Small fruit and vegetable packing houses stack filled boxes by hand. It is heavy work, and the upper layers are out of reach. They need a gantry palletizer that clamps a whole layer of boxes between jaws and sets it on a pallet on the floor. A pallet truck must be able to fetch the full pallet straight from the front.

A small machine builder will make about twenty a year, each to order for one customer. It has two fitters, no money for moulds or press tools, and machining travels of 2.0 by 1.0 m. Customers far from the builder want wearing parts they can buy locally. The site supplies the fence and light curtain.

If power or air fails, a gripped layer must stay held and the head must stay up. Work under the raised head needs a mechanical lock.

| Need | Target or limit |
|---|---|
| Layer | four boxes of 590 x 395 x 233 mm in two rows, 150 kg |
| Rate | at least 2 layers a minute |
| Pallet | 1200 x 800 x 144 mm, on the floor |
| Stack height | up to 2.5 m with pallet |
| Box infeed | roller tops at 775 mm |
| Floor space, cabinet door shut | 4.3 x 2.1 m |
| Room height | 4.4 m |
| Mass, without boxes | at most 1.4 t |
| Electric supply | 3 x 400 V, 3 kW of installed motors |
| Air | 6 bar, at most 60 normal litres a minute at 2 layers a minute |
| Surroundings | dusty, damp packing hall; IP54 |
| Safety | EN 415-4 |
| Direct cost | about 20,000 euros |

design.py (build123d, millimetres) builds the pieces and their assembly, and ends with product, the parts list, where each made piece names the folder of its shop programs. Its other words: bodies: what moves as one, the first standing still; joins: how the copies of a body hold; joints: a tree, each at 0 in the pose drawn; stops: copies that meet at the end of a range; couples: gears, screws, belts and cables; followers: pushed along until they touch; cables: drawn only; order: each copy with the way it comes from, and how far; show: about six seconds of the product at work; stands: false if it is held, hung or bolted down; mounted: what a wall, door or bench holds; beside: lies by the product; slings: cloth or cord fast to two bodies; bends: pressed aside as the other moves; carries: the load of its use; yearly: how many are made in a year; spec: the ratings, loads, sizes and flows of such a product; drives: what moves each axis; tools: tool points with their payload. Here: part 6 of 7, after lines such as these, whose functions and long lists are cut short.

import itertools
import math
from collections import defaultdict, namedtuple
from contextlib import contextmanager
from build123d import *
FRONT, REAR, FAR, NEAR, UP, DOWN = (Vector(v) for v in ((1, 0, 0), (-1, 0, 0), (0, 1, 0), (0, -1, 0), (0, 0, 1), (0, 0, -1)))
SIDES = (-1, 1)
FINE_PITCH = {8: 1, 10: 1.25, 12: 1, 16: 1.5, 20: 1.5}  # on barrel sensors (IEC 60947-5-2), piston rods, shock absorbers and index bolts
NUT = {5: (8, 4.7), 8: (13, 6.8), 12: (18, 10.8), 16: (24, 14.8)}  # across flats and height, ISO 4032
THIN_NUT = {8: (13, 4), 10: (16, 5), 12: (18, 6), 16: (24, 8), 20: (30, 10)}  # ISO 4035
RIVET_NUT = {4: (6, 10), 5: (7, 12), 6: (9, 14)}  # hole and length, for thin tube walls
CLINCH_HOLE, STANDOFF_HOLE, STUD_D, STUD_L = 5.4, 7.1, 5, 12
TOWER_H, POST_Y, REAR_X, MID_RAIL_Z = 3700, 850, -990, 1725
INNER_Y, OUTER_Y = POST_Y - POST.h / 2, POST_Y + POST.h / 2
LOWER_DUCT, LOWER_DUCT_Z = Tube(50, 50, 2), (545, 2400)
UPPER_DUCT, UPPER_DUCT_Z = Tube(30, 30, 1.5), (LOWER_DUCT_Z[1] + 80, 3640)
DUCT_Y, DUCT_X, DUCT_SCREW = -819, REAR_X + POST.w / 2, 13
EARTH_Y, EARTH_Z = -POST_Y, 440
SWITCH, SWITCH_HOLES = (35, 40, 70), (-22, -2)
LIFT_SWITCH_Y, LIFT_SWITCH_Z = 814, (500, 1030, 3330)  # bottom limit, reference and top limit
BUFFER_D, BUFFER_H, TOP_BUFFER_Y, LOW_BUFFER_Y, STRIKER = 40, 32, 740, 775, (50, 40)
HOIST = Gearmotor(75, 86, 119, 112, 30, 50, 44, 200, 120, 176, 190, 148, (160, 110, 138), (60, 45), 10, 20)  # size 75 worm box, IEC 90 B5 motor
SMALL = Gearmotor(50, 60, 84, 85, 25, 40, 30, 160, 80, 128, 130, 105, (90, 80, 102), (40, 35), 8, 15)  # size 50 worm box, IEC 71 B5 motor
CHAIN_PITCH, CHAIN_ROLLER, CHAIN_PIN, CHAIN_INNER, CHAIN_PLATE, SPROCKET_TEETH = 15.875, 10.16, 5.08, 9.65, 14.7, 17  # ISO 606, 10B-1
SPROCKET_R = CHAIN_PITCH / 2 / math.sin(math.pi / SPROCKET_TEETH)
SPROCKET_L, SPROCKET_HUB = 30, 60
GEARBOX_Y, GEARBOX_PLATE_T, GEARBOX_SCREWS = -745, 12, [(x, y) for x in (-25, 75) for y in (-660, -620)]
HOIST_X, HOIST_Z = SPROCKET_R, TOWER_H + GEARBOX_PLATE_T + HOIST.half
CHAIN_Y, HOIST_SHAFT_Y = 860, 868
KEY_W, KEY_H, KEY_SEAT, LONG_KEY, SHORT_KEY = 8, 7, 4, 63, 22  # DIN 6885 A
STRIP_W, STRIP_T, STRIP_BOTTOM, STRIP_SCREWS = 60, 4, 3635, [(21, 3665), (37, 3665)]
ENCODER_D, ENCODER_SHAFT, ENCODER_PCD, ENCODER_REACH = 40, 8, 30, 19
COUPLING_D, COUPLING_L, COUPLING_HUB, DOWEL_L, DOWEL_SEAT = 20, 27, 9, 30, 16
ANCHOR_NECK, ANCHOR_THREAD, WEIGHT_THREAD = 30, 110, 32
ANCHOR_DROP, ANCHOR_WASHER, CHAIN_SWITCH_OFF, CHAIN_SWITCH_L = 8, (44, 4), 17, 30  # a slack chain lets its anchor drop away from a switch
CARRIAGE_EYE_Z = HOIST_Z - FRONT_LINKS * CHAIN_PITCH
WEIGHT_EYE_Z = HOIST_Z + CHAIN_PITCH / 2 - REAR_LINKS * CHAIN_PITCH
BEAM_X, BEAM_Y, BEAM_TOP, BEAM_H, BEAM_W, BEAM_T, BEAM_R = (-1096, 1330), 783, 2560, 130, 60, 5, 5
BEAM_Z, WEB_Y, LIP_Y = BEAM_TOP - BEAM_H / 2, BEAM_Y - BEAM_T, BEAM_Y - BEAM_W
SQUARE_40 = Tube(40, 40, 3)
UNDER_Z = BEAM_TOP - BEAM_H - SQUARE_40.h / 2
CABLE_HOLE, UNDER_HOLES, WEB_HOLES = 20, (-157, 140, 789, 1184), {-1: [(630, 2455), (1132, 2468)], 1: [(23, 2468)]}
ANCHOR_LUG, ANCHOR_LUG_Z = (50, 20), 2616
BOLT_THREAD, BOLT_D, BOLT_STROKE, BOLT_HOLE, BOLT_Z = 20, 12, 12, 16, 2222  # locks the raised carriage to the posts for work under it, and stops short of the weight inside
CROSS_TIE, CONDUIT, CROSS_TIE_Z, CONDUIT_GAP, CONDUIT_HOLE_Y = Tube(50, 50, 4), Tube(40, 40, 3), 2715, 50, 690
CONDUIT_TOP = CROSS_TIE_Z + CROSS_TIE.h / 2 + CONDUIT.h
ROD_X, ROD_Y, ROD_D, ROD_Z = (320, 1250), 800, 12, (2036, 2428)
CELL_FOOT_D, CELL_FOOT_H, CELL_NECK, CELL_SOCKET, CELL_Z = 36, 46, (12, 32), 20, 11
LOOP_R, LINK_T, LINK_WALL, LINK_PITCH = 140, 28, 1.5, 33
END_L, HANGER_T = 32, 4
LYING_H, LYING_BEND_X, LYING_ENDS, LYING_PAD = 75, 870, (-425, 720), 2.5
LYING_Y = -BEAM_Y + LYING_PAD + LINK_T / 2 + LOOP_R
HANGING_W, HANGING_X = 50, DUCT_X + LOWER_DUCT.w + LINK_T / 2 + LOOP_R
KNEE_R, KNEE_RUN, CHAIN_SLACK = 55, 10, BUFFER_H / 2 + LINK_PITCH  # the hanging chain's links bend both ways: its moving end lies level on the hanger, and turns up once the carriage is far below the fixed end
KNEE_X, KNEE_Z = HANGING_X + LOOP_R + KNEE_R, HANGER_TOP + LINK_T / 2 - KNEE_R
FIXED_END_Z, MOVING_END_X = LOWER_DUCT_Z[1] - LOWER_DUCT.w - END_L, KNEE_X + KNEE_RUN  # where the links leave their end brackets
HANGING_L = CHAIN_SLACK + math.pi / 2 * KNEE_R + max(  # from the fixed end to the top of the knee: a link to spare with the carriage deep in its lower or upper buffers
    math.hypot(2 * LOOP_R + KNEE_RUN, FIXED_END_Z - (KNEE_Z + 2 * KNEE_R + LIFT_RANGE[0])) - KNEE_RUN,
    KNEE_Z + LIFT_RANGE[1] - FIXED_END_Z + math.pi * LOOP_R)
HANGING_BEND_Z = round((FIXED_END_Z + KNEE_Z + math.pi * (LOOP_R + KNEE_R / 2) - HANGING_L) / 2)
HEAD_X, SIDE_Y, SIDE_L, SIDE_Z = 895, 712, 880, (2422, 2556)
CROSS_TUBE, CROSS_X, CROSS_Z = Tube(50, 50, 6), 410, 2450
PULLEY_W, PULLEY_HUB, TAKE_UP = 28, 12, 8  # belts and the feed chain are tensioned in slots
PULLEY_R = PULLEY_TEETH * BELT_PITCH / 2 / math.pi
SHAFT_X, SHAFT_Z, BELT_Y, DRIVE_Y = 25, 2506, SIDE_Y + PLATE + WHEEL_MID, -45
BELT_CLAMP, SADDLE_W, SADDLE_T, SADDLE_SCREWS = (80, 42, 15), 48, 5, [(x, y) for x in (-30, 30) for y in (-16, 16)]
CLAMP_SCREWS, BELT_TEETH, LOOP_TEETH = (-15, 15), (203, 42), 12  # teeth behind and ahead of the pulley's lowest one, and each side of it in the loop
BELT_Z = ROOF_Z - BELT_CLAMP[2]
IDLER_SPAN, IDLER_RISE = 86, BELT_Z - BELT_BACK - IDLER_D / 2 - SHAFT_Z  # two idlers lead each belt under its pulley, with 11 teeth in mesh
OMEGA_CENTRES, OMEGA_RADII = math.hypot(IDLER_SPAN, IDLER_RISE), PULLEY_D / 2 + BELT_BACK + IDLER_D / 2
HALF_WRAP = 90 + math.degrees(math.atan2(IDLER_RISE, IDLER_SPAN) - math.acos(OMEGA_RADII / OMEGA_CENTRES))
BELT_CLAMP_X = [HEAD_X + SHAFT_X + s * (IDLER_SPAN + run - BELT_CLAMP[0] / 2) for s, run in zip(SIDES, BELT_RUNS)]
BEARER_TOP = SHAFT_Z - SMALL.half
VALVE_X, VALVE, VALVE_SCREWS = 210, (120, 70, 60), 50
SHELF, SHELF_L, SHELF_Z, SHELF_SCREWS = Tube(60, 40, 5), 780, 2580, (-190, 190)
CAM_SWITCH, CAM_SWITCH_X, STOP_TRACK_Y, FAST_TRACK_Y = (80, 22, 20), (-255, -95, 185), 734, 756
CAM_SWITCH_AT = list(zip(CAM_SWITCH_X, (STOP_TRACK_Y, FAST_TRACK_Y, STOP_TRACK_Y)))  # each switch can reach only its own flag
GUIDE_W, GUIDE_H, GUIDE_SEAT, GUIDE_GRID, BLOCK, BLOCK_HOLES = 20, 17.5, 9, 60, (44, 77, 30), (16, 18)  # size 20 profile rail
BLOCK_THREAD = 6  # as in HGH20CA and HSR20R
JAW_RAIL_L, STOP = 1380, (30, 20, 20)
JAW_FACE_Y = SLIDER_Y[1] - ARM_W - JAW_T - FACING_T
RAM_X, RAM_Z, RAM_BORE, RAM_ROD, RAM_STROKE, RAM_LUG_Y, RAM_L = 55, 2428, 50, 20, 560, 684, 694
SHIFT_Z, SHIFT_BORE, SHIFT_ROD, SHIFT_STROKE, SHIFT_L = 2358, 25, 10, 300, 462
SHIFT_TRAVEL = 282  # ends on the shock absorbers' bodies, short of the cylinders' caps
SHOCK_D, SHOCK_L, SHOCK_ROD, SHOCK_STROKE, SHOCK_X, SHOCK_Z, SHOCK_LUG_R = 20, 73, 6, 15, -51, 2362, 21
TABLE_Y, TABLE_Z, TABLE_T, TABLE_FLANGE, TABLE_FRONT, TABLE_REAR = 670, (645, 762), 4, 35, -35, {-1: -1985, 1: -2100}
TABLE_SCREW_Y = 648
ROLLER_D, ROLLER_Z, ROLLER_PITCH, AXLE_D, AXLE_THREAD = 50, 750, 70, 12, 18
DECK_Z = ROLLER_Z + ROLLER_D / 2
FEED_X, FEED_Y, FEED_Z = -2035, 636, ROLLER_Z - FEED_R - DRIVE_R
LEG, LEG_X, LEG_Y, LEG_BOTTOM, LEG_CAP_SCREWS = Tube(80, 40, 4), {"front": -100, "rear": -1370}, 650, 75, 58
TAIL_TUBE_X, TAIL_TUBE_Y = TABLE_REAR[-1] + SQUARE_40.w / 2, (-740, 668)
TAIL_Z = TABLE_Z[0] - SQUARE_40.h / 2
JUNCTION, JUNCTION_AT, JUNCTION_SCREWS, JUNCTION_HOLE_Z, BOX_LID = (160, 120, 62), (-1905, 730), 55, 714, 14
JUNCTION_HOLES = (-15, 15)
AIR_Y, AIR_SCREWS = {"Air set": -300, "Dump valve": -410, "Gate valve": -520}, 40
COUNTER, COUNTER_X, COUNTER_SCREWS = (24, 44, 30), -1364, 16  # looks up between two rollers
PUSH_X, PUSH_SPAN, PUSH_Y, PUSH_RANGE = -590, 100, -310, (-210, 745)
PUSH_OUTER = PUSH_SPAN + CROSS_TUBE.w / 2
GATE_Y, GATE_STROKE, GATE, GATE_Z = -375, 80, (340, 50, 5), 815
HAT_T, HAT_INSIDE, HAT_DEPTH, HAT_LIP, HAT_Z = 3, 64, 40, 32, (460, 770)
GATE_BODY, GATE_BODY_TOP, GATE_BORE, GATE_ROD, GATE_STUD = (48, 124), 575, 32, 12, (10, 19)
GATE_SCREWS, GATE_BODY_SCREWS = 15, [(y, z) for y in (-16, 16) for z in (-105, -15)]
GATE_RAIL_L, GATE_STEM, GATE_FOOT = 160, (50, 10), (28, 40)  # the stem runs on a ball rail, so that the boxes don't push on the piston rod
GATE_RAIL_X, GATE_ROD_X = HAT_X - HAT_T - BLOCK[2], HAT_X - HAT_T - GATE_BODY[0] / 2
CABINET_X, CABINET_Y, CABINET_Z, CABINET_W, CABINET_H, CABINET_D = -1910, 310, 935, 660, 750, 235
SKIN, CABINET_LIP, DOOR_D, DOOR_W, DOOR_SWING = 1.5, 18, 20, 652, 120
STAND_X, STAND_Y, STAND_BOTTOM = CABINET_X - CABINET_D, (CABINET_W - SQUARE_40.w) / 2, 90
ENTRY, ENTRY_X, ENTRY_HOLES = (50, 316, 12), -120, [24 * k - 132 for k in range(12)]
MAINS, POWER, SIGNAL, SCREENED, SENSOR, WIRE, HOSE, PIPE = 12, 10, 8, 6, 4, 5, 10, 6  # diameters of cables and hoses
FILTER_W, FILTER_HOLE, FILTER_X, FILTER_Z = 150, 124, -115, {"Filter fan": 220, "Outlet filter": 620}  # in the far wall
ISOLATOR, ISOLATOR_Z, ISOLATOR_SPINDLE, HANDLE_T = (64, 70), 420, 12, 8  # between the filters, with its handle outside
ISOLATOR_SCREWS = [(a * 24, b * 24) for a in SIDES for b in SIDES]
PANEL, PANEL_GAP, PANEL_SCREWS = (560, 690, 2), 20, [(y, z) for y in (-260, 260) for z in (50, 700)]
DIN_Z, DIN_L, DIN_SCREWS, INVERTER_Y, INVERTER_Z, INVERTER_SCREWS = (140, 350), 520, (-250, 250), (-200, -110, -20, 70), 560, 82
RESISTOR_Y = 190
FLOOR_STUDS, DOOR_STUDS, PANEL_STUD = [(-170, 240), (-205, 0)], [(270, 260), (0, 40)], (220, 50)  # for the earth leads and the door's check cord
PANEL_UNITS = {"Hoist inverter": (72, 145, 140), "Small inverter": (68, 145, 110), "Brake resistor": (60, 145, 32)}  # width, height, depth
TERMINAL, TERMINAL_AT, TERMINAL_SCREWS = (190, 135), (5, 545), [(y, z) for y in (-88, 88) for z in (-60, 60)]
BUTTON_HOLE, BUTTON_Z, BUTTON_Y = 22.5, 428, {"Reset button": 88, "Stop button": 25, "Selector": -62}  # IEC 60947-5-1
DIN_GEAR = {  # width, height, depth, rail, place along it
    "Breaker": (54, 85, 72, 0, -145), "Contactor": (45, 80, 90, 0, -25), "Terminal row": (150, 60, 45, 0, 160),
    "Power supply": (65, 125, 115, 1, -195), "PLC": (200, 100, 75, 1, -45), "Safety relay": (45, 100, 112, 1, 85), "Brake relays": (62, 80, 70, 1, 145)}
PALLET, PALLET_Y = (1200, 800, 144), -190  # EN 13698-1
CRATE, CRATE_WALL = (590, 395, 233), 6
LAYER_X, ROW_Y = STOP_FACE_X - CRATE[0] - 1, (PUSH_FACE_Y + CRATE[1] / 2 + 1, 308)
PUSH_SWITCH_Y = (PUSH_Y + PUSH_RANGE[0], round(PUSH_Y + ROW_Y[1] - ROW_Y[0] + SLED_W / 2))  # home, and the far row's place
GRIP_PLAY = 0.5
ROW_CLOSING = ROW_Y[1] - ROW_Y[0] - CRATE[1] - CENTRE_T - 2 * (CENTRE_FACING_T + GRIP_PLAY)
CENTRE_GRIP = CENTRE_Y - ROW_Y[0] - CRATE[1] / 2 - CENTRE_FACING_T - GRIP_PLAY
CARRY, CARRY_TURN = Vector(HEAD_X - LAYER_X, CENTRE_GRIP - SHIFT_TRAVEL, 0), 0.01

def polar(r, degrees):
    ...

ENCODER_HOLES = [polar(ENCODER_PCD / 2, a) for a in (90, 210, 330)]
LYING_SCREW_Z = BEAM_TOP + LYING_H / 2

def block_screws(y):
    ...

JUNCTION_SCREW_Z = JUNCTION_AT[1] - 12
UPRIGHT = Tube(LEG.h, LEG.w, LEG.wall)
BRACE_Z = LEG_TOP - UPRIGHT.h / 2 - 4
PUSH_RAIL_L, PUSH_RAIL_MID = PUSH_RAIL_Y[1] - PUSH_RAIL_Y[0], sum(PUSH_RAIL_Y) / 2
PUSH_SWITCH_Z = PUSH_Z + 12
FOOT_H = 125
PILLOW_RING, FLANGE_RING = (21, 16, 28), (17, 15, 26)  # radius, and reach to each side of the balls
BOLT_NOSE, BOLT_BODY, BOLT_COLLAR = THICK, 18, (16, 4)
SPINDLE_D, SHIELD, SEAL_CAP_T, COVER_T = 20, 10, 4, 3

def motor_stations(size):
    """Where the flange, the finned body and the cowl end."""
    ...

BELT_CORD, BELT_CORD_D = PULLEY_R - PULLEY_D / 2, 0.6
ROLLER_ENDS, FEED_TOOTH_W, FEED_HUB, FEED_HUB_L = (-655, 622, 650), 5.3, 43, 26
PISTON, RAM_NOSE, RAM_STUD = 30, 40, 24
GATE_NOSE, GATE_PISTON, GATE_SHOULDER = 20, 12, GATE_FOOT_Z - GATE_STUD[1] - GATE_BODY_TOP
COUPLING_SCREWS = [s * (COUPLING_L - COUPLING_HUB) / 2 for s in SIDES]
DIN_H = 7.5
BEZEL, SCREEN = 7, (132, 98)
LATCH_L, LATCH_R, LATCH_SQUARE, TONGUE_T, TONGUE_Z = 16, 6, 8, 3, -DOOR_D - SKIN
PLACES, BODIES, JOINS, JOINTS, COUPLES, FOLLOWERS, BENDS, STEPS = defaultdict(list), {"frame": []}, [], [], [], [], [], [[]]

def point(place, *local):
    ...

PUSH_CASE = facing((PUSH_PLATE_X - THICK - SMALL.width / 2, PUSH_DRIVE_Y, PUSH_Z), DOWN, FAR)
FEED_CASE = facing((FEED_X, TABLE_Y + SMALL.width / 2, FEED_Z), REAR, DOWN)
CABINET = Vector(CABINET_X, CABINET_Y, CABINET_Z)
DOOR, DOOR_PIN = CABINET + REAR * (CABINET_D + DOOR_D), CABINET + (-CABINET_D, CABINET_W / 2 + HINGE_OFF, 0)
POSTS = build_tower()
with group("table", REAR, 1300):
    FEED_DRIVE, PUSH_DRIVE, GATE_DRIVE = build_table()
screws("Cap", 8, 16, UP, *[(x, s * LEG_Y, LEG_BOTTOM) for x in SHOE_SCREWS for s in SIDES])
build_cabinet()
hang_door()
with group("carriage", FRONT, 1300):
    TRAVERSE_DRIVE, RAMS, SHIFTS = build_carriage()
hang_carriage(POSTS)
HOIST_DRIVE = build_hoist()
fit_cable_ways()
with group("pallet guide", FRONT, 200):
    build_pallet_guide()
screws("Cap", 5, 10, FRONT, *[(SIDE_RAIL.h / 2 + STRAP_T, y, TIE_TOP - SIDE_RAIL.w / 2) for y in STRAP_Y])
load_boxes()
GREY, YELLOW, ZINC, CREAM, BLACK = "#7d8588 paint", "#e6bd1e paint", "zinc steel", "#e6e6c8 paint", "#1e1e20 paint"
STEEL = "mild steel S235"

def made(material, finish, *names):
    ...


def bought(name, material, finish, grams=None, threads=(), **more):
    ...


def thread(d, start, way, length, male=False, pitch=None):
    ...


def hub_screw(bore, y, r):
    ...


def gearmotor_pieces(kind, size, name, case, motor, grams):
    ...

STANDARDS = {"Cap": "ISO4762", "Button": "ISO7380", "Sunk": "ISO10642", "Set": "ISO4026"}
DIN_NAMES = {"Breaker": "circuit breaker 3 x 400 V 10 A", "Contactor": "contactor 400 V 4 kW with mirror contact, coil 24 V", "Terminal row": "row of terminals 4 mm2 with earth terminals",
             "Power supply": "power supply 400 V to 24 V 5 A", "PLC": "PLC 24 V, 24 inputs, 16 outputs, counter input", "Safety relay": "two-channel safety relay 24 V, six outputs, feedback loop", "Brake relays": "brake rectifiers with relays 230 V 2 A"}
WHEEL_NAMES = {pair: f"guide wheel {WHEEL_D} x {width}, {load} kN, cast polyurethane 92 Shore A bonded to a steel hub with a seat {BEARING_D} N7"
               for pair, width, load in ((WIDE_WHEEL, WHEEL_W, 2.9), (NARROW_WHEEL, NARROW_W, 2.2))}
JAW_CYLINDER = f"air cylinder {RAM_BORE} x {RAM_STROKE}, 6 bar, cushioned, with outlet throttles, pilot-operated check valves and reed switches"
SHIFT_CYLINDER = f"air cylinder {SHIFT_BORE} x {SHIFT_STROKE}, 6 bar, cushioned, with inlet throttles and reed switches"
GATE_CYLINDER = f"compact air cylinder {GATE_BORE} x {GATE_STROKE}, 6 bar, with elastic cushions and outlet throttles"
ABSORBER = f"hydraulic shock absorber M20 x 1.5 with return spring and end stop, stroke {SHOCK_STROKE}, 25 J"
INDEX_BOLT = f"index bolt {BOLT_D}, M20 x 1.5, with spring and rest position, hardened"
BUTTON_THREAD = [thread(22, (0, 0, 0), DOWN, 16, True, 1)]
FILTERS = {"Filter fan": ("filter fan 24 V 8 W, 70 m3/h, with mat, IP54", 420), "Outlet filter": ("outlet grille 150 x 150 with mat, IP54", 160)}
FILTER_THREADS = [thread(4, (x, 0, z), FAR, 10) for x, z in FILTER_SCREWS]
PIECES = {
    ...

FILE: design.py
    **made("steel DC01", CREAM, "Cabinet wrap", "Cabinet roof", "Cabinet floor", "Cabinet door"),
    **made("galvanised steel DX51D", ZINC, "Gear panel", "Lower duct", "Upper duct"),
    **made("steel C45", "steel", "Hoist shaft", "Traverse shaft", "Stub shaft", "Pusher shaft"),
    **made("steel C45", ZINC, "Wheel pin"),
    **made("aluminium 6061-T6", "aluminium", "Rod clamp", "Cell foot", "Belt idler"),
    **made("acetal (POM)", "white plastic", "Weight pad"),
    **made(STEEL, "#c03a4a paint", "Rail stop"),
    **made("HDPE", "black plastic", "Wear strip"),
    **made("rubber NR", "#0c7a1e rubber", "Near jaw facing", "Jaw facing", "Centre facing"),
    **made("rubber PU", "#c03a4a rubber", "Jaw buffer"),
    **{name: {"bought": f"{STANDARDS[name.split()[0]]} {name.split()[2]}"} for name in PLACES if " screw M" in name},
    **{f"Nut M{d}": {"bought": f"ISO4032 M{d}"} for d in NUT}, **{f"Thin nut M{d}": {"bought": f"ISO4035 M{d}x{FINE_PITCH[d]}"} for d in THIN_NUT},
    **{f"Washer M{d}": {"bought": f"ISO7089 M{d}"} for d in (12, 14)},
    "Anchor washer": bought("washer ISO 7094, 13.5 x 44 x 4", STEEL, ZINC), "Dowel": {"bought": f"ISO2338 {ENCODER_SHAFT}x{DOWEL_L}"},
    "Standoff": {"bought": "STANDOFF M5x20"}, "Clinch nut": {"bought": "CLINCH M4"}, "Clinch stud": {"bought": f"STUD M{STUD_D}x{STUD_L}"},
    **{f"Rivet nut M{d}": bought(f"blind rivet nut M{d}, flush head", "cold-heading steel C10C", ZINC, None, [thread(d, (0, 0, -4), DOWN, length - 4)]) for d, (_, length) in RIVET_NUT.items()},
    "Spacer": bought("spacer sleeve 18 x 8.4 x 30", "steel C45", ZINC),
    "Pad sleeve": bought("spacer sleeve 16 x 12.2 x 10", "steel C45", ZINC),
    "Cable bush": bought("cable grommet for a 20 hole", "rubber NR", "black rubber"),
    **{f"Key 8x7x{length}": bought(f"parallel key DIN 6885 A 8x7x{length}", "steel C45", "steel") for length in (LONG_KEY, SHORT_KEY)},
    "Pin circlip": bought("circlip DIN 471 20x1.2", "spring steel", "blackened steel", flexible=True),
    "Hub circlip": bought("circlip DIN 472 47x1.75", "spring steel", "blackened steel", flexible=True),
    "Bearing inner ring": bought("double-row ball bearing 3204-2RS, 20 x 47 x 20.6", "bearing steel 100Cr6", "steel", 55),
    "Bearing outer ring": bought("double-row ball bearing 3204-2RS, 20 x 47 x 20.6", "bearing steel 100Cr6", "steel", 110),
    **{hub: bought(label, "steel C45", "#dd8a3c paint") for (hub, _), label in WHEEL_NAMES.items()},
    **{tread: bought(label, "polyurethane rubber", "#e8903e rubber") for (_, tread), label in WHEEL_NAMES.items()},
    "Pillow block": bought("pillow block bearing UCP206", "cast iron", "#7db4d8 paint", 1050),
    "Pillow ring": bought("pillow block bearing UCP206", "bearing steel 100Cr6", "steel", 250, hub_screw(HOIST.bore, PILLOW_RING[2] - 6, PILLOW_RING[0])),
    "Flange unit": bought("flange bearing UCFL205", "cast iron", "#7db4d8 paint", 500),
    "Flange ring": bought("flange bearing UCFL205", "bearing steel 100Cr6", "steel", 140, hub_screw(SMALL.bore, FLANGE_RING[2] - 6, FLANGE_RING[0])),
    "Jaw rail": bought(f"profile rail size 20 x {JAW_RAIL_L}, hardened and ground", "bearing steel 100Cr6", "blackened steel", 3050),
    "Pusher rail": bought(f"profile rail size 20 x {PUSH_RAIL_L:g}, hardened and ground", "bearing steel 100Cr6", "steel", 2280),
    "Gate rail": bought(f"profile rail size 20 x {GATE_RAIL_L}, hardened and ground", "bearing steel 100Cr6", "steel", 350),
    "Rail block": bought("ball guide block size 20 with wipers", "bearing steel 100Cr6", "steel", 330, [thread(5, (x, y, BLOCK[2]), DOWN, BLOCK_THREAD) for x, y in block_screws(0)]),
    "Buffer": bought(f"crane buffer {BUFFER_D} x {BUFFER_H}, 57 J, with M8 stud", "rubber NR", "black rubber", 65, [thread(8, (0, 0, 0), DOWN, 10, True)]),
    "Shock body": bought(ABSORBER, "steel C45", "blackened steel", 130, [thread(SHOCK_D, (0, 0, 0), DOWN, SHOCK_L - 6, True, FINE_PITCH[SHOCK_D])]),
    "Shock rod": bought(ABSORBER, "steel C45", "chrome", 10),
    "Bolt housing": bought(INDEX_BOLT, "steel C45", "blackened steel", 70, [thread(BOLT_THREAD, (0, 0, 0), UP, BOLT_NOSE, True, FINE_PITCH[BOLT_THREAD])]),
    "Index bolt": bought(INDEX_BOLT, "alloy steel 42CrMo4", "blackened steel", 65),
    "Levelling foot": bought("levelling foot 100 with M16 stem and anchor holes", "steel C45", ZINC, 650, [thread(16, (0, 0, FOOT_H), DOWN, FOOT_H - 30, True)]),
    **gearmotor_pieces("Hoist", HOIST, "brake motor 400 V 1.85 kW with worm gearbox size 75, 20:1, IP55", "#5f86b4 paint", "#0a96dc paint", (6500, 2600, 5200, 7500, 6500, 3200)),
    **gearmotor_pieces("Small", SMALL, "brake motor 400 V 0.37 kW with worm gearbox size 50, 15:1, IP55", "#2c3c8c paint", "#b4b4b8 paint", (2600, 900, 2200, 2300, 2300, 1400)),
    "Seal cap": bought(f"end cover {HOIST.worm + 12} x {SEAL_CAP_T} for the worm's bearing", "rubber NBR", "black rubber"),
    "Lift sprocket": bought("sprocket 10B-1, 17 teeth, hardened, bore 30 with keyway", "steel C45", ZINC, 650, hub_screw(HOIST.bore, CHAIN_INNER / 2 - SPROCKET_L + 8, SPROCKET_HUB / 2)),
    "Lift chain": bought("roller chain 10B-1, 206 links, 22 kN, with M12 anchor bolt", "steel C45", ZINC, 1100),  # the mass of the run above the carriage; a whole chain weighs 3.1 kg
    "Chain anchor": bought("roller chain 10B-1, 206 links, 22 kN, with M12 anchor bolt", "alloy steel 42CrMo4", ZINC, 150, [thread(12, (0, 0, -ANCHOR_NECK), DOWN, ANCHOR_THREAD, True)]),
    "Weight anchor": bought("short chain anchor bolt M12 for 10B-1", "alloy steel 42CrMo4", ZINC, 85, [thread(12, (0, 0, -ANCHOR_NECK), DOWN, WEIGHT_THREAD, True)]),
    "Belt pulley": bought("toothed pulley T10, 30 teeth, bore 25 with keyway", "aluminium 6061-T6", "aluminium", 500, hub_screw(SMALL.bore, -(PULLEY_W + PULLEY_HUB) / 2, 25)),
    **{name: bought("open toothed belt T10 x 25, 246 teeth, polyurethane with steel cords", "TPU", "black rubber", grams) for name, grams in (("Traverse belt", 225), ("Belt loop", 30), ("Belt end", 35))},
    "Pusher belt": bought("endless toothed belt T10 x 25, polyurethane with steel cords", "TPU", "black rubber", 290),
    "Belt clamp": bought("toothed clamp plate for a belt T10 x 25, eight teeth", "aluminium 6061-T6", "aluminium", 120,
                         [thread(d, (x, y, 0), UP, BELT_CLAMP[2]) for d, places in ((5, SADDLE_SCREWS), (6, [(x, 0) for x in CLAMP_SCREWS])) for x, y in places]),
    "Roller": bought("conveyor roller 50 x 1.5 with an axle tapped M6, sealed bearings and 06B sprocket, 14 teeth", STEEL, ZINC, 2600),
    "Roller axle": bought("conveyor roller 50 x 1.5 with an axle tapped M6, sealed bearings and 06B sprocket, 14 teeth", STEEL, "steel", 1200,
                          [thread(6, (0, s * (TABLE_Y - TABLE_T), 0), NEAR * s, AXLE_THREAD) for s in SIDES]),
    "Feed sprocket": bought("sprocket 06B-1, 18 teeth, hardened, bore 25 with keyway", "steel C45", "steel", 230, hub_screw(SMALL.bore, FEED_TOOTH_W / 2 - FEED_HUB_L + 7, FEED_HUB / 2)),
    "Idler sprocket": bought("idler sprocket 06B-1, 18 teeth, on a ball bearing stud", "steel C45", "steel", 110),
    "Idler stud": bought("idler sprocket 06B-1, 18 teeth, on a ball bearing stud", "steel C45", ZINC, 90, [thread(8, (0, TABLE_Y - TABLE_T - FEED_Y, 0), NEAR, 18)]),
    "Feed chain": bought("roller chain 06B-1, 424 links", "steel C45", "blackened steel", 1650),
    "Hanging chain": bought(f"energy chain 28 x 50, radius {KNEE_R} both ways, {round((HANGING_L + KNEE_RUN) / LINK_PITCH)} links", "PA6", "#d2d5da plastic", 655, flexible=True),  # both bend in their links' hinges
    "Lying chain": bought("energy chain 28 x 75, radius 140", "PA6", "#d2d5da plastic", 900, flexible=True),
    "Jaw barrel": bought(JAW_CYLINDER, "aluminium 6061-T6", "aluminium", 1500, [thread(16, (0, 0, 0), FAR, RAM_STUD, True, FINE_PITCH[16])]),
    "Jaw rod": bought(JAW_CYLINDER, "steel C45", "chrome", 2000, [thread(16, (0, 0, 0), NEAR, RAM_STUD, True, FINE_PITCH[16])]),
    "Shift barrel": bought(SHIFT_CYLINDER, "aluminium 6061-T6", "#38383c paint", 350, [thread(6, (0, 0, 0), NEAR, 12)]),
    "Shift rod": bought(SHIFT_CYLINDER, "steel C45", "chrome", 290, [thread(6, (0, 0, 0), FAR, 16)]),
    "Gate cylinder": bought(GATE_CYLINDER, "aluminium 6061-T6", "aluminium", 480, [thread(5, (GATE_BODY[0] / 2, y, z), REAR, 9) for y, z in GATE_BODY_SCREWS]),
    "Gate rod": bought(GATE_CYLINDER, "steel C45", "chrome", 140, [thread(GATE_STUD[0], (0, 0, GATE_SHOULDER), UP, GATE_STUD[1], True, FINE_PITCH[GATE_STUD[0]])]),
    "Valve island": bought("valve island 24 V: two 5/3 valves vented in the middle, two regulators and sensor inputs", "aluminium 6061-T6", "aluminium", 750),
    "Air set": bought("air service unit G1/2 with lockable shut-off valve and 24 V pressure switch", "aluminium A380", "#4a4e54 plastic", 600),
    "Dump valve": bought("two-channel safety dump valve G1/2, 24 V, monitored, with soft start", "aluminium A380", "#4a4e54 plastic", 700),
    "Gate valve": bought("5/2 solenoid valve G1/8, 24 V, spring return", "aluminium A380", "#4a4e54 plastic", 180),
    "Proximity switch": bought("inductive proximity switch 24 V, 20 mm, turnable head, M12 plug", "PBT-GF30", "#3a3c40 plastic", 150),
    "Station switch": bought("inductive proximity switch 24 V, 4 mm, M12 plug", "PBT-GF30", "#a8aaac plastic", 55),
    "Chain switch": bought("inductive proximity switch M8 x 1, 24 V, 2 mm, flush", "stainless steel 303", "steel", 12, [thread(8, (0, 0, 0), UP, CHAIN_SWITCH_L, True, FINE_PITCH[8])]),
    "Photocell": bought("side-looking photocell 24 V, M12 x 1", "PBT-GF30", "#20b0a8 plastic", 25, [thread(12, (0, 0, -30), UP, 44, True, FINE_PITCH[12])]),
    "Box counter": bought("diffuse photocell 24 V, 300 mm", "PBT-GF30", "#3a3c40 plastic", 40),
    "Encoder": bought("incremental encoder 24 V, 500 lines", "aluminium 6061-T6", "black plastic", 110, [thread(3, (x, 0, z), NEAR, 7) for x, z in ENCODER_HOLES]),
    "Encoder spindle": bought("incremental encoder 24 V, 500 lines", "stainless steel 303", "steel", 25),
    "Coupling": bought(f"bellows coupling {COUPLING_D} x {COUPLING_L}, bores {ENCODER_SHAFT}, for 0.25 of offset", "stainless steel 303", "steel", 18,
                       [thread(4, (0, y, COUPLING_D / 2), DOWN, (COUPLING_D - ENCODER_SHAFT) / 2) for y in COUPLING_SCREWS]),
    "Junction box": bought("junction box 160 x 120 x 76 with terminals, IP65", "PC", "white plastic", 380, [thread(4, (s * JUNCTION_SCREWS, 0, JUNCTION_SCREW_Z - JUNCTION_AT[1]), NEAR, 10) for s in SIDES]),
    "Junction lid": bought("junction box 160 x 120 x 76 with terminals, IP65", "PC", "white plastic", 110),
    "DIN rail": bought("top-hat rail 35 x 7.5", "galvanised steel DX51D", ZINC),
    **{name: bought(label, "PC-ABS V0", "#c4c6c8 plastic", round(math.prod(DIN_GEAR[name][:3]) * 0.0007, -1)) for name, label in DIN_NAMES.items()},
    "Isolator": bought("isolator 3 x 400 V 25 A for wall mounting, with shrouded terminals", "PC-ABS V0", "#c4c6c8 plastic", 200, [thread(4, (x, -SKIN, z), NEAR, 10) for x, z in ISOLATOR_SCREWS]),
    "Isolator handle": bought("rotary handle 64 x 64 for an isolator, takes a padlock, IP65", "PA6", "#a81c1c plastic", 60),
    "Hoist inverter": bought("frequency inverter 3 x 400 V 2.2 kW with safe torque off", "PC-ABS V0", "#404448 plastic", 1300),
    "Small inverter": bought("frequency inverter 3 x 400 V 0.37 kW with safe torque off", "PC-ABS V0", "#404448 plastic", 850),
    **{name: bought(label, "PC-ABS V0", "#d6d6d0 plastic", grams, FILTER_THREADS) for name, (label, grams) in FILTERS.items()},
    **{f"{name} mat": bought(label, "felt", "white plastic") for name, (label, _) in FILTERS.items()},
    "Brake resistor": bought("braking resistor 150 ohm 300 W with thermal cut-out", "aluminium 6063-T6", "aluminium", 520),
    "Cable entry": bought("cable entry plate with twelve gripping grommets, IP65", "PA6", "black plastic", 150, [thread(4, (0, s * (ENTRY[1] / 2 - 5), 0), DOWN, ENTRY[2]) for s in SIDES]),
    "Touch terminal": bought("touch terminal 24 V, 6.5 inch", "aluminium A380", "#b8b8b4 plastic", 750, [thread(4, (0, y, z), REAR, BEZEL - 1) for y, z in TERMINAL_SCREWS]),
    "Touch screen": bought("touch terminal 24 V, 6.5 inch", "glass", "#a0d4f4 plastic", 48),
    "Reset button": bought("push button 22 mm, 24 V", "PA6", "#2838a8 plastic", 30, BUTTON_THREAD),
    "Stop button": bought("emergency stop button 22 mm, two channels, 24 V", "PA6", "#a81c1c plastic", 55, BUTTON_THREAD),
    "Selector": bought("selector switch 22 mm, 24 V", "PA6", "black plastic", 35, BUTTON_THREAD),
    "Button nut": bought("fixing ring M22 x 1", "PA6", "black plastic", None, [thread(22, (0, 0, 0), UP, 7, False, 1)]),
    "Latch housing": bought("quarter-turn latch with key-locked wing knob and friction ring", "zinc", "black plastic", None, BUTTON_THREAD),
    "Latch spindle": bought("quarter-turn latch with key-locked wing knob and friction ring", "zinc", "black plastic", None, [thread(6, (0, 0, TONGUE_Z - TONGUE_T + 0.1), UP, 10)]),
    "Latch tongue": bought("latch tongue 27 for an 8 square", STEEL, ZINC),
    **{name: bought("cabinet hinge 50 with stop at 120 degrees", "zinc", CREAM) for name in ("Frame leaf", "Door leaf")},
    "Seal carrier": bought("self-adhesive door seal 8 x 19, EPDM on a PVC carrier", "PVC", "black plastic"),
    "Door seal": bought("self-adhesive door seal 8 x 19, EPDM on a PVC carrier", "rubber EPDM", "black rubber"),
    "Pallet": bought("EUR pallet 1200 x 800", "pine", "pine", 24000, prop=True),
    "Fruit box": bought("fruit box 600 x 400", "card", "#ecc0a0 paint", 900, prop=True),
    "Oranges": bought("box filling of oranges", "fruit", "#d88418 plastic", 19000, prop=True),
}


# ---------------------------------------------------------------- cables and hoses

SHEATH, TUBING, EARTH = "#b4b8bc plastic", "#34383c plastic", "#b8c830 plastic"

def along(body, d, *corners):
    """Stations on a line of corners, each rounded to three diameters where there is room."""
    points = [Vector(c) for c in corners]
    runs = [b - a for a, b in zip(points, points[1:])]
    stations = [(points[0], runs[0])]
    for corner, before, after in zip(points[1:], runs, runs[1:]):
        lead = min(3 * d * math.tan(math.radians(before.get_angle(after)) / 2), 0.49 * before.length, 0.49 * after.length)
        stations += [(corner - before.normalized() * lead, before), (corner + after.normalized() * lead, after)]
    return [(body, at, way.normalized()) for at, way in (*stations, (points[-1], runs[-1]))]


def cable(d, stations, finish=SHEATH):
    return {"d": d, "finish": finish, "through": [[body, list(at), list(way)] for body, at, way in stations]}


def lead(body, d, *corners, finish=SHEATH):
    return cable(d, along(body, d, *corners), finish)


def chain_line(s, side):
    """A lift chain is drawn as its line of pull, from the carriage's lug, through its anchor and its sprocket's teeth, to the weight"""
    y, r = s * CHAIN_Y, SPROCKET_R
    wrap = [("hoist shaft" if abs(x) < 1 else "frame", (HOIST_X + x, y, HOIST_Z + z), (-z / r, 0, x / r)) for x, z in (polar(r, a) for a in range(0, 181, 45))]
    anchor = [("carriage", (2 * r, y, ANCHOR_LUG_Z), UP), (f"{side} anchor", (2 * r, y, CARRIAGE_EYE_Z), UP)]
    return cable(CHAIN_ROLLER, [*anchor, *wrap, (f"{side} weight", (0, y, WEIGHT_EYE_Z), DOWN)], "steel")


def belt_line(s):
    """The steel cords in a traverse belt are drawn as one line of pull, from clamp to clamp, over the idlers and under the pulley"""
    axis, r = Vector(HEAD_X + SHAFT_X, s * BELT_Y, SHAFT_Z), OMEGA_RADII - PULLEY_R

    def bend(body, centre, radius, degrees, turn):
        x, z = polar(1, degrees)
        return (body, centre + Vector(x, 0, z) * radius, (-turn * z, 0, turn * x))

    rear, front = ([bend("trolley", axis + (e * IDLER_SPAN, 0, IDLER_RISE), r, 90 + e * a, -1) for a in (0, HALF_WRAP)] for e in SIDES)
    wrap = [bend("trolley" if e else "traverse shaft", axis, PULLEY_R, e * HALF_WRAP - 90, 1) for e in (-1, 0, 1)]
    start, end = (("carriage", (x, axis.Y, BELT_Z - BELT_CORD), FRONT) for x in BELT_CLAMP_X)
    return cable(BELT_CORD_D, [start, *rear, *wrap, *front[::-1], end], "steel")


PANEL_X, LOOM_X, ENTRY_AT = CABINET_X - PANEL_GAP - PANEL[2], CABINET_X - 155, CABINET_X + ENTRY_X
TABLE_RUN_Z, CROSS_RUN_X, DROP_X, SAG_Z, INSET = TABLE_Z[0] + 15, TAIL_TUBE_X + 40, REAR_X - 100, 480, 6
JUNCTION_IN = Vector(JUNCTION_AT[0], -TABLE_Y, JUNCTION_HOLE_Z)


def gear(name, dy=0, dz=0):
    """A terminal on the face of a unit in the cabinet."""
    if name == "Isolator":
        return CABINET + (FILTER_X - ISOLATOR[0] / 2, (CABINET_W - ISOLATOR[1]) / 2 + dy, ISOLATOR_Z + dz)
    if name in DIN_GEAR:
        deep, row, y = DIN_GEAR[name][2:]
        return Vector(PANEL_X - DIN_H - deep, CABINET_Y + y + dy, CABINET_Z + DIN_Z[row] + dz)
    y, kind = (RESISTOR_Y, name) if name in PANEL_UNITS else (INVERTER_Y[name], "Small inverter" if name else "Hoist inverter")
    return Vector(PANEL_X - PANEL_UNITS[kind][2], CABINET_Y + y + dy, CABINET_Z + INVERTER_Z + dz)


def wire(a, b, x=LOOM_X - 30, finish="black plastic"):
    return lead("frame", WIRE, a, (x, a.Y, a.Z), (x, b.Y, b.Z), b, finish=finish)


def to_door(k, a, b, finish="black plastic"):
    """Hangs in a loop beside the hinges."""
    x, y, low = LOOM_X - 40, DOOR_PIN.Y - 70 - 7 * k, CABINET_Z + 200
    fixed = along("frame", WIRE, a, (x, a.Y, a.Z), (x, y, a.Z), (x, y, low + 40))
    moving = along("door", WIRE, (DOOR.X + 14, y, low + 40), (DOOR.X + 14, y, b.Z - 26 - 7 * k), (DOOR.X + 66, b.Y + 30, b.Z - 26 - 7 * k), (DOOR.X + 66, b.Y, b.Z), b)
    return cable(WIRE, [*fixed, ("frame", ((x + DOOR.X + 14) / 2, y, low), REAR), *moving], finish)


def from_cabinet(source, hole):
    """From a terminal down through the entry plate to the level of the table's runs."""
    y, x = CABINET_Y + ENTRY_HOLES[hole], LOOM_X - 50
    return [source, (x, source.Y, source.Z), (x, y, CABINET_Z + 60), (ENTRY_AT, y, CABINET_Z + 60), (ENTRY_AT, y, TABLE_RUN_Z)]


def to_lane(source, hole, lane):
    """On over the tail tube, and across the table ahead of the gate."""
    return [*from_cabinet(source, hole), (CROSS_RUN_X, CABINET_Y + ENTRY_HOLES[hole], TABLE_RUN_Z), (CROSS_RUN_X, lane, TABLE_RUN_Z)]


def to_floor(d, inset):
    """The mains and the air come in up the stand's far leg."""
    x, y = STAND_X + 28, CABINET_Y + STAND_Y - inset
    return [(x, y, TAIL_Z - 120), (x, y, 160), (x + 80, y, d / 2)]


def to_duct(lane, x, y):
    """Along the table's near side, down beside the rear post, and under the carriage's lowest place into the lower duct."""
    return [(DROP_X, lane, TABLE_RUN_Z), (DROP_X, lane, SAG_Z), (x, -WEB_Y, SAG_Z), (x, y, SAG_Z)]


def to_carriage(d, corners, lane, y, inset=INSET):
    """Up the lower duct and through the hanging energy chain, to its knee."""
    r, x, over = LOOP_R - inset, HANGING_X - LOOP_R + inset, LOWER_DUCT_Z[1] + 30
    duct_x = DUCT_X + 16 - inset
    fixed = along("frame", d, *corners, *to_duct(lane, duct_x, y), (duct_x, y, over), (x, y, over), (x, y, HANGING_BEND_Z))
    return [*fixed, ("frame", (HANGING_X, y, HANGING_BEND_Z - r), FRONT), *[("carriage", (HANGING_X + r, y, z), UP) for z in (HANGING_BEND_Z, KNEE_Z)]]


def to_head(d, corners, lane, k, *end, finish=SHEATH):
    """On through the lying energy chain, and along the rear cross tube."""
    y, z, r = DUCT_Y - 17 + 10 * k, LYING_SCREW_Z + 12 - 12 * k, LOOP_R - INSET
    x, over, down, top = LYING_ENDS[0] - 26 - 11 * k, KNEE_Z + KNEE_R + INSET, HEAD_X - CROSS_X - 18 + 11 * k, CROSS_Z + CROSS_TUBE.h / 2 + 6
    middle = along("carriage", d, (KNEE_X, y, over), (x, y, over), (x, LYING_Y - r, over), (x, LYING_Y - r, z), (LYING_ENDS[0] + 60, LYING_Y - r, z))
    loop = [("trolley", (LYING_BEND_X, LYING_Y - r, z), FRONT), ("trolley", (LYING_BEND_X + r, LYING_Y, z), FAR)]
    head = along("trolley", d, (LYING_BEND_X, LYING_Y + r, z), (down, LYING_Y + r, z), (down, LYING_Y + r, top), (down, end[0][1], top), *[(*p, top)[:3] for p in end])
    return cable(d, to_carriage(d, corners, lane, y) + middle + loop + head, finish)


def to_tower_top(d, corners, lane, x, y, *end):
    ducts = [(x, DUCT_Y + 15, LOWER_DUCT_Z[1]), (DUCT_X + 20, y, UPPER_DUCT_Z[0]), (DUCT_X + 20, y, TOWER_H - 30)]
    return lead("frame", d, *corners, *to_duct(lane, x, DUCT_Y + 15), *ducts, *end)


def into_junction(k):
    """From a terminal of the junction box, through the table's side: seven leads to a grommet."""
    (x, z), hole = polar(6.4, 360 * k / 7), JUNCTION_IN + FRONT * JUNCTION_HOLES[k // 7]
    return [hole + (x, -45, z), hole + (x, 60 + 3 * k, z), Vector(JUNCTION_IN.X + 75, JUNCTION_IN.Y + 60 + 3 * k, TABLE_RUN_Z)]


def carriage_lead(k, side, x, *end):
    """Through the hanging chain, the conduit if it goes to the far side, and the under tube, which it leaves by the hole nearest to x."""
    y, start = DUCT_Y - 13 + 5 * k, into_junction(k)
    drop, over, outside, inside = MOVING_END_X + END_L + 15, KNEE_Z + KNEE_R - INSET, BEAM_Y + 16, BEAM_Y - SQUARE_40.w / 2
    enter, leave = UNDER_HOLES[0], min(UNDER_HOLES, key=lambda hole: abs(hole - x))
    corners = [(KNEE_X, y, over), (drop, y, over), (drop, -outside, BEAM_TOP), (enter, -BEAM_Y - 4, BEAM_TOP - 4)]
    if side > 0:
        top, bore = CONDUIT_TOP + 14, CONDUIT_TOP - CONDUIT.h / 2
        corners += [(enter, -BEAM_Y - 4, top), (0, -CONDUIT_HOLE_Y, top), (0, -CONDUIT_HOLE_Y, bore), (0, CONDUIT_HOLE_Y, bore), (0, CONDUIT_HOLE_Y, top), (enter, outside, top)]
    corners += [(enter, side * outside, UNDER_Z), (enter, side * inside, UNDER_Z), (leave, side * inside, UNDER_Z), (leave, side * outside, UNDER_Z), *end]
    return cable(SENSOR, to_carriage(SENSOR, start, start[-1].Y, y, -INSET) + along("carriage", SENSOR, *corners))


def photocell_cable(k, side, x):
    """Down the rod to the cell."""
    leave, clear, cell_z = min(UNDER_HOLES, key=lambda hole: abs(hole - x)), side * (BEAM_Y + 28), ROD_Z[0] + CELL_SOCKET - CELL_FOOT_H + CELL_Z
    down = [(x + dx, side * ROD_Y, z) for dx, z in ((9, UNDER_Z - 40), (9, cell_z + 60), (96, cell_z + 30), (96, cell_z), (72, cell_z))]
    return carriage_lead(k, side, x, (leave, clear, UNDER_Z - 24), (x + 9, clear, UNDER_Z - 24), *down)


def chain_switch_cable(k, side):
    """Up beside the wheel plate to the anchor's lug."""
    x, y, top = UNDER_HOLES[1], side * (BEAM_Y + 22), Vector(2 * SPROCKET_R, side * (CHAIN_Y - CHAIN_SWITCH_OFF), ANCHOR_LUG_Z - ANCHOR_LUG[1] / 2 + 1 + CHAIN_SWITCH_L)
    return carriage_lead(k, side, x, (x, y, UNDER_Z + 24), (x, y, top.Z + 16), top + UP * 16, top)


def table_sensor(k, *end):
    start = into_junction(k)
    return lead("frame", SENSOR, *start, (Vector(end[0]).X, start[-1].Y, TABLE_RUN_Z), *end)


def lift_switch_cable(k, z):
    """Across under the table, and up the far rear post."""
    x, low, plug = DUCT_X + 60, LIFT_SWITCH_Z[0] - 80, Vector(DUCT_X + SWITCH[0] / 2, LIFT_SWITCH_Y, z - 57)
    post = [(DUCT_X + 3, POST_Y - 15 + 5 * k, level) for level in (low, plug.Z - 33)] + [plug + DOWN * 33] if k else [(plug.X, plug.Y, low)]
    return table_sensor(6 + k, (x, -500, TABLE_RUN_Z), (x, 560, TABLE_RUN_Z), (x, 560, low), *post, plug)


def pusher_switch_cable(k, y):
    """Over the bridge inside the table's near side, and along the front bearer."""
    plug = Vector(PUSH_X + PUSH_OUTER + SWITCH[0] / 2, y, PUSH_SWITCH_Z - 57)
    x, side, over, run, low = plug.X + 26 + 5 * k, 6 * k - TABLE_SCREW_Y, TABLE_RUN_Z + 40, TABLE_Z[0] - 5, plug.Z - 14
    return table_sensor(9 + k, (PUSH_X - 170, side, over), (x, side, over), (x, side + 45, run), (x, y, run), (x, y, low), (plug.X, y, low), plug)


def gate_hose(s):
    valve, under, y = AIR["Gate valve"] + (-9, s * 8, -12), HAT_Z[0] - 45, GATE_Y + s * 8
    return lead("frame", PIPE, valve, (CROSS_RUN_X, valve.Y, valve.Z), (CROSS_RUN_X, y, under), (GATE_ROD_X, y, under), (GATE_ROD_X, y, GATE_BODY_TOP - GATE_BODY[1]), finish=TUBING)


CROSSING_Y = RAM_LUG_Y - RAM_L - RAM_STROKE - 60  # beyond the jaw barrels' travel


def round_barrel(e, y, top, reach, end):
    """Along the cross tube, over the jaw cylinder's rod where the barrel and its hoses never come, and back outside the slim cylinder."""
    x = HEAD_X + e * (CROSS_X + RAM_X)
    outside = x + e * reach
    return [(x - e * 45, y, top), (outside, y, top), (outside, y, end.Z), (outside, end.Y, end.Z), end]


def to_barrel(d, e, start, y, z, finish=SHEATH):
    """Tied to the cross tube in the middle of the barrel's travel, and free from there."""
    x, tie, top = HEAD_X + e * (CROSS_X + RAM_X), y - RAM_STROKE / 2, start[-1][2]
    return cable(d, along("trolley", d, *start, (start[-1][0], tie, top), (x - e * 40, tie, top)) + along("far jaw", d, (x, y - 50, top), (x, y, top), (x, y, z)), finish)


def reed_leads():
    """One lead for the pair of reed switches on each of the front cylinders."""
    x, top = HEAD_X + CROSS_X + RAM_X, CROSS_Z + CROSS_TUBE.h / 2 + 10
    jaw, shift = [[p, p + FRONT * 60, (x - 120, p.Y, p.Z), (x - 90, p.Y, top)] for p in (Vector(HEAD_X + VALVE_X + 39, DRIVE_Y - dy, BEARER_TOP + 36) for dy in (18, 26))]
    end = Vector(x + SHIFT_BORE * 0.55, SHIFT_L - SIDE_Y - 60, SHIFT_Z)
    return [to_barrel(SENSOR, 1, jaw, RAM_LUG_Y - RAM_L + 70, RAM_Z + RAM_BORE * 0.55), lead("trolley", SENSOR, *shift, *round_barrel(1, CROSSING_Y + 10, top, 55, end))]


def head_hoses(e):
    """To both ends of the jaw cylinder and of the slim cylinder at one end of the head."""
    x, top, out = HEAD_X + e * (CROSS_X + RAM_X), CROSS_Z + CROSS_TUBE.h / 2 + 22, FRONT * e
    valve = [Vector(HEAD_X + VALVE_X + dx, DRIVE_Y + VALVE[1] / 2, BEARER_TOP + 36) for dx in (-6, 6, 22, 34)]
    starts = [[p, p + FAR * (70 + 8 * k), (x - e * 110, p.Y + 70 + 8 * k, p.Z), (x - e * 80, p.Y + 70 + 8 * k, top)] for k, p in enumerate(valve)]
    jaw = [to_barrel(PIPE, e, start, y, RAM_Z + 33, TUBING) for start, y in zip(starts, (RAM_LUG_Y - RAM_L + 32, RAM_LUG_Y - 22))]
    ports = [Vector(x, y, SHIFT_Z + 16) for y in (SHIFT_L - SIDE_Y - 32, 22 - SIDE_Y)]
    return jaw + [lead("trolley", PIPE, *start, *round_barrel(e, CROSSING_Y - 10 * k, top, 45, p + out * 4), finish=TUBING) for k, (start, p) in enumerate(zip(starts[2:], ports))]


def station_lead(k, x, track):
    plug, top = Vector(HEAD_X + x + (CAM_SWITCH[0] / 2 - 8) * (1 if k else -1), track, SHELF_Z + CAM_SWITCH[2] + 14), CROSS_Z + CROSS_TUBE.h / 2 + 2
    run_x, y, valve = HEAD_X + CROSS_X - 12 + 5 * k, SIDE_Y - 12, Vector(HEAD_X + VALVE_X + 39, DRIVE_Y - 8 + 8 * k, BEARER_TOP + 45)
    return lead("trolley", SENSOR, plug, plug + UP * 14, (plug.X, y, plug.Z + 14), (plug.X, y, SHELF_Z - 6), (run_x, y, SHELF_Z - 6), (run_x, y, top), (run_x, valve.Y, top), valve)


def terminal_box(size, case, side=-1):
    """The gland in one side of a motor's terminal box."""
    return point(case, motor_stations(size)[0] - 15 - size.lid[0] / 2, side * size.lid[1] / 2, size.centres + (size.frame / 2 + size.lid[2]) / 2)


HOIST_BOX, TRAVERSE_BOX = terminal_box(HOIST, Pos(HOIST_X, GEARBOX_Y, HOIST_Z), 1), terminal_box(SMALL, Pos(HEAD_X + SHAFT_X, DRIVE_Y, SHAFT_Z))
PUSH_BOX, FEED_BOX = terminal_box(SMALL, PUSH_CASE), terminal_box(SMALL, FEED_CASE)
ENCODER_PLUG = Vector(HOIST_X, -OUTER_Y - STRIP_T - 30, HOIST_Z - ENCODER_D / 2 - 12)
AIR = {name: Vector(LEG_X["rear"] - UPRIGHT.w / 2 - 13, y, BRACE_Z) for name, y in AIR_Y.items()}
AIR_SET, DUMP_VALVE, GATE_VALVE = AIR.values()
VALVE_FACE = DRIVE_Y - VALVE[1] / 2
LANES = [-TABLE_Y + 48 + 12 * k for k in range(7)]
PANEL_EARTH, CORD_ON_FLOOR = CABINET + (-PANEL_GAP - STUD_L, *PANEL_STUD), CABINET + (*FLOOR_STUDS[1], STUD_L)
FLOOR_EARTH, (DOOR_EARTH, CORD_ON_DOOR) = CABINET + (*FLOOR_STUDS[0], STUD_L), [DOOR + (STUD_L, y, z) for y, z in DOOR_STUDS]

# Supply rails
#   3 x 400 V, 10 A, 50 Hz, with neutral and earth: mains lead 5 x 2.5 mm2, isolator with its handle outside, breaker 1, both contactors in series, inverters.
#   Earth: from the terminal row to a stud each on panel, floor and door, to a screw on the tower, and in every motor cable.
#   230 V, 2 A: breaker 2, brake relays. 24 V, 5 A: breaker 2, short-circuit-proof power supply; feeds PLC, safety relay, terminal, fan, valves and sensors.
#   Air, 6 bar, 66 l/min: G1/2 inlet of the service unit, dump valve, then the valve island on the head and the gate valve.
#   The jaws close at up to 6 bar and open at 3. The centre plate is vented while they close, and driven onto its shock absorbers to place the layer.
#   Throttles in the cylinders' ports set the speeds. The slim cylinders start vented, so theirs meter the air that goes in; the others meter what comes out.
# Loads (fixed motor cables are 4 x 1.5 + 2 x 0.75 mm2, screened; two cores release the brake from the brake relays)
#   What runs in the energy chains is made to flex to five diameters: cables with a TPE sheath, and a polyurethane hose.
#   Hoist motor, 4.3 A, 6.5 A peak: inverter 1 with the braking resistor; cable up both ducts.
#   Traverse motor, 1.1 A: inverter 2; cable 7 x 0.75 mm2, screened, through the lower duct and both energy chains.
#   Pusher and roller motors, 1.1 A each: inverters 3 and 4; cables under the table.
#   Encoder: PLC counter input; screened cable up both ducts.
#   Head valves, reed switches and three station switches: PLC, terminal row, head cable through both energy chains, valve island.
#   The lift's bottom and top switches each bar their own direction at inverter 1; either chain switch bars lowering.
# Safety circuit
#   Stop button: both channels to the safety relay. Reset button: safety relay. Selector and terminal: PLC.
#   The relay drops both contactors, whose mirror contacts close its feedback loop, the safe-torque-off input of each inverter, the brake relays and both coils of the dump valve.
#   With the air dumped, gate and centre plate have no force; the jaw cylinders' check valves lose their pilot air and shut, so the jaws halt where they are and keep a gripped layer.
#   The fence's gate switch and the light curtain belong to the site: they come in by the two spare grommets, and reach the relay from the terminal row
CABLES = [
    chain_line(-1, "near"), chain_line(1, "far"), *[belt_line(s) for s in SIDES],
    lead("frame", MAINS, *from_cabinet(gear("Isolator", 0, -15), 7), *to_floor(MAINS, 28)),
    to_tower_top(POWER, to_lane(gear(0, 0, -60), 0, LANES[0]), LANES[0], DUCT_X + 12, DUCT_Y + 6,
                 (HOIST_BOX.X, DUCT_Y + 6, TOWER_H - 30), (HOIST_BOX.X, HOIST_BOX.Y + 60, TOWER_H - 30), HOIST_BOX + FAR * 60, HOIST_BOX),
    to_tower_top(SCREENED, to_lane(gear("PLC", 60, -15), 1, LANES[1]), LANES[1], DUCT_X + 26, DUCT_Y - 6,
                 (-120, DUCT_Y - 6, TOWER_H - 30), (-120, DUCT_Y - 6, TOWER_H + 15), (-60, ENCODER_PLUG.Y, TOWER_H + 15), (HOIST_X, ENCODER_PLUG.Y, TOWER_H + 15), ENCODER_PLUG),
    to_head(POWER, to_lane(gear(1, 0, -60), 2, LANES[2]), LANES[2], 0, (TRAVERSE_BOX.X, TRAVERSE_BOX.Y - 45), TRAVERSE_BOX + NEAR * 45, TRAVERSE_BOX),
    to_head(SIGNAL, to_lane(gear("Terminal row", -40, -10), 3, LANES[3]), LANES[3], 1, (HEAD_X + VALVE_X - 28, VALVE_FACE - 66), (HEAD_X + VALVE_X - 28, VALVE_FACE)),
    to_head(HOSE, [DUMP_VALVE + REAR * 41, DUMP_VALVE + REAR * 110, (DUMP_VALVE.X - 110, LANES[4], BRACE_Z), (DUMP_VALVE.X - 110, LANES[4], TABLE_RUN_Z)], LANES[4], 2,
            (HEAD_X + VALVE_X + 28, VALVE_FACE - 78), (HEAD_X + VALVE_X + 28, VALVE_FACE), finish=TUBING),
    lead("frame", POWER, *from_cabinet(gear(2, 0, -60), 4), (-1150, CABINET_Y + ENTRY_HOLES[4], TABLE_RUN_Z), PUSH_BOX + REAR * 100, PUSH_BOX),
    lead("frame", POWER, *from_cabinet(gear(3, 0, -60), 5), (ENTRY_AT, TABLE_Y - 130, TAIL_Z - 60), (FEED_BOX.X, FEED_BOX.Y + 50, TAIL_Z - 60), FEED_BOX + FAR * 50, FEED_BOX),
    lead("frame", SIGNAL, *to_lane(gear("Terminal row", 0, -10), 6, LANES[5] + 50), *[JUNCTION_IN + (JUNCTION_HOLES[0], y, 0) for y in (90, -45)]),
    lead("frame", SCREENED, *to_lane(gear("Safety relay", 16, -15), 9, DUMP_VALVE.Y + 13), *[DUMP_VALVE + (x, 13, TABLE_RUN_Z - BRACE_Z) for x in (-100, -31)]),
    *[photocell_cable(2 * j + k, s, x) for j, s in enumerate(SIDES) for k, x in enumerate(ROD_X)], *[chain_switch_cable(4 + j, s) for j, s in enumerate(SIDES)],
    *[lift_switch_cable(k, z) for k, z in enumerate(LIFT_SWITCH_Z)],
    *[pusher_switch_cable(k, y) for k, y in enumerate(PUSH_SWITCH_Y)],
    table_sensor(11, *[AIR_SET + offset for offset in ((-70, -50, TABLE_RUN_Z - BRACE_Z - 12), (-32, -50, 18), (-32, -28, 18))]),
    table_sensor(12, (COUNTER_X, -500, TABLE_RUN_Z - 10), (COUNTER_X, GATE_Y - COUNTER[1] / 2, TABLE_RUN_Z - 10)),
    table_sensor(13, (GATE_VALVE.X, GATE_VALVE.Y, TABLE_RUN_Z), GATE_VALVE + UP * 45),
    lead("frame", HOSE, AIR_SET + FAR * 28, (AIR_SET.X, LEG_Y - 150, AIR_SET.Z), (AIR_SET.X - 200, LEG_Y - 150, TAIL_Z - 120), *to_floor(HOSE, 40), finish=TUBING),
    *[lead("frame", HOSE, a + NEAR * 28, b + FAR * 28, finish=TUBING) for a, b in ((AIR_SET, DUMP_VALVE), (DUMP_VALVE, GATE_VALVE))], *[gate_hose(s) for s in SIDES],
    *head_hoses(-1), *head_hoses(1), *reed_leads(), *[station_lead(k, x, y) for k, (x, y) in enumerate(CAM_SWITCH_AT)],
    wire(gear("Isolator", 0, 15), gear("Breaker", -12, -15)), wire(gear("Isolator", 16, 15), gear("Breaker", 44, -15)), wire(gear("Breaker", 0, 15), gear("Contactor", -12, -15)),
    wire(gear("Contactor", 10, 15), gear("Contactor", 40, 15)), *[wire(gear("Contactor", 34 + 8 * k, -15), gear(k, 20, 55)) for k in range(len(INVERTER_Y))], wire(gear(0, -20, 55), gear("Brake resistor", 0, 55)),
    wire(gear("Breaker", 56, 15), gear("Power supply", 0, -15)), wire(gear("Breaker", 70, 15), gear("Brake relays", -15, -15)), wire(gear("Power supply", 0, 15), gear("PLC", -80, 15)),
    *[wire(gear("PLC", -50 + 20 * k, 15), gear(k, -20, -45)) for k in range(len(INVERTER_Y))], *[wire(gear("Brake relays", -18 + 12 * k, 15), gear(k, 20, -60)) for k in range(len(INVERTER_Y))],
    wire(gear("PLC", 80, 15), gear("Safety relay", 0, 15)), wire(gear("Safety relay", 6, 0), gear("Brake relays", 15, -15)), wire(gear("Safety relay", 16, 0), gear("Terminal row", -60, 10)),
    *[wire(gear("Safety relay", -18 + 8 * k, -15), gear("Contactor", y, 0)) for k, y in enumerate((-16, 16, 31, 63))],  # coil and mirror contact of each contactor
    *[wire(gear("Safety relay", -18 + 12 * k, 20), gear(k, 0, -45)) for k in range(len(INVERTER_Y))],
    wire(gear("PLC", 80, -15), gear("Terminal row", -40, 10)), wire(gear("Isolator", -16, -15), gear("Terminal row", 40, 10), finish=EARTH),
    wire(gear("Terminal row", 60, -10), PANEL_EARTH, finish=EARTH), to_door(4, gear("Terminal row", 68, 10), DOOR_EARTH, EARTH),
    lead("frame", WIRE, gear("Terminal row", 68, -10), (FLOOR_EARTH.X, *tuple(gear("Terminal row", 68, -10))[1:]), FLOOR_EARTH + UP * 40, FLOOR_EARTH, finish=EARTH),
    lead("frame", WIRE, *to_lane(gear("Terminal row", 50, -10), 8, LANES[6]), *to_duct(LANES[6], DUCT_X + 36, EARTH_Y), (DUCT_X + 36, EARTH_Y, EARTH_Z), (DUCT_X + 2, EARTH_Y, EARTH_Z), finish=EARTH),
    cable(2, along("frame", 2, CORD_ON_FLOOR, *[CORD_ON_FLOOR + (x, y, 28) for x, y in ((0, -30), (0, -275), (-20, -275), (-20, -240))])
          + along("door", 2, CORD_ON_DOOR + (18, -60, 0), CORD_ON_DOOR + FRONT * 18, CORD_ON_DOOR), "steel"),  # check cord
    wire(gear("Power supply", 20, 15), CABINET + (FILTER_X - 60, CABINET_W / 2 - 36, FILTER_Z["Filter fan"] - 45), LOOM_X - 42),
    *[to_door(k, gear("PLC" if name == "Selector" else "Safety relay", -6, 4 - 8 * k), DOOR + (48, y, BUTTON_Z)) for k, (name, y) in enumerate(BUTTON_Y.items())],
    to_door(3, gear("PLC", 40, 12), DOOR + (40, *TERMINAL_AT)),
]


# ---------------------------------------------------------------- the product

PICK, RAISE, LAYER_KG = -1215, 215, 150
LAYER_WEIGHT = round(9.81 * LAYER_KG, -1)
SET_DOWN = PALLET[2] + 3 * CRATE[2] + GRIP_PLAY - DECK_Z
NEAR_GRIP, FAR_TOUCH = (JAW_FACE_Y + s * y - CRATE[1] / 2 - GRIP_PLAY for s, y in zip((1, -1), ROW_Y))
SHOW = [
    ({"traverse": -CARRY.X, "lift": PICK / 2, "rollers": 900, "gate": -GATE_STROKE}, 1.3),
    ({"lift": PICK, "pusher": PUSH_RANGE[0], "gate": 0}, 0.8),
    ({"near jaw": NEAR_GRIP, "far jaw": FAR_TOUCH, "centre plate": CENTRE_GRIP}, 0.4),
    ({"far jaw": FAR_TOUCH + ROW_CLOSING, "far row": ROW_CLOSING}, 0.3),
    ({"lift": PICK + RAISE, "layer.slide": RAISE}, 0.5),
    ({"traverse": 0, "layer.turn": CARRY_TURN, "centre plate": SHIFT_TRAVEL, "near jaw": NEAR_GRIP + CARRY.Y, "far jaw": FAR_TOUCH + ROW_CLOSING - CARRY.Y}, 1.4),
    ({"lift": PICK + SET_DOWN, "layer.slide": SET_DOWN}, 0.5),
    ({"near jaw": 0, "far jaw": 0, "pusher": 0}, 0.4),
    ({"lift": 0, "pusher": 500}, 1)]
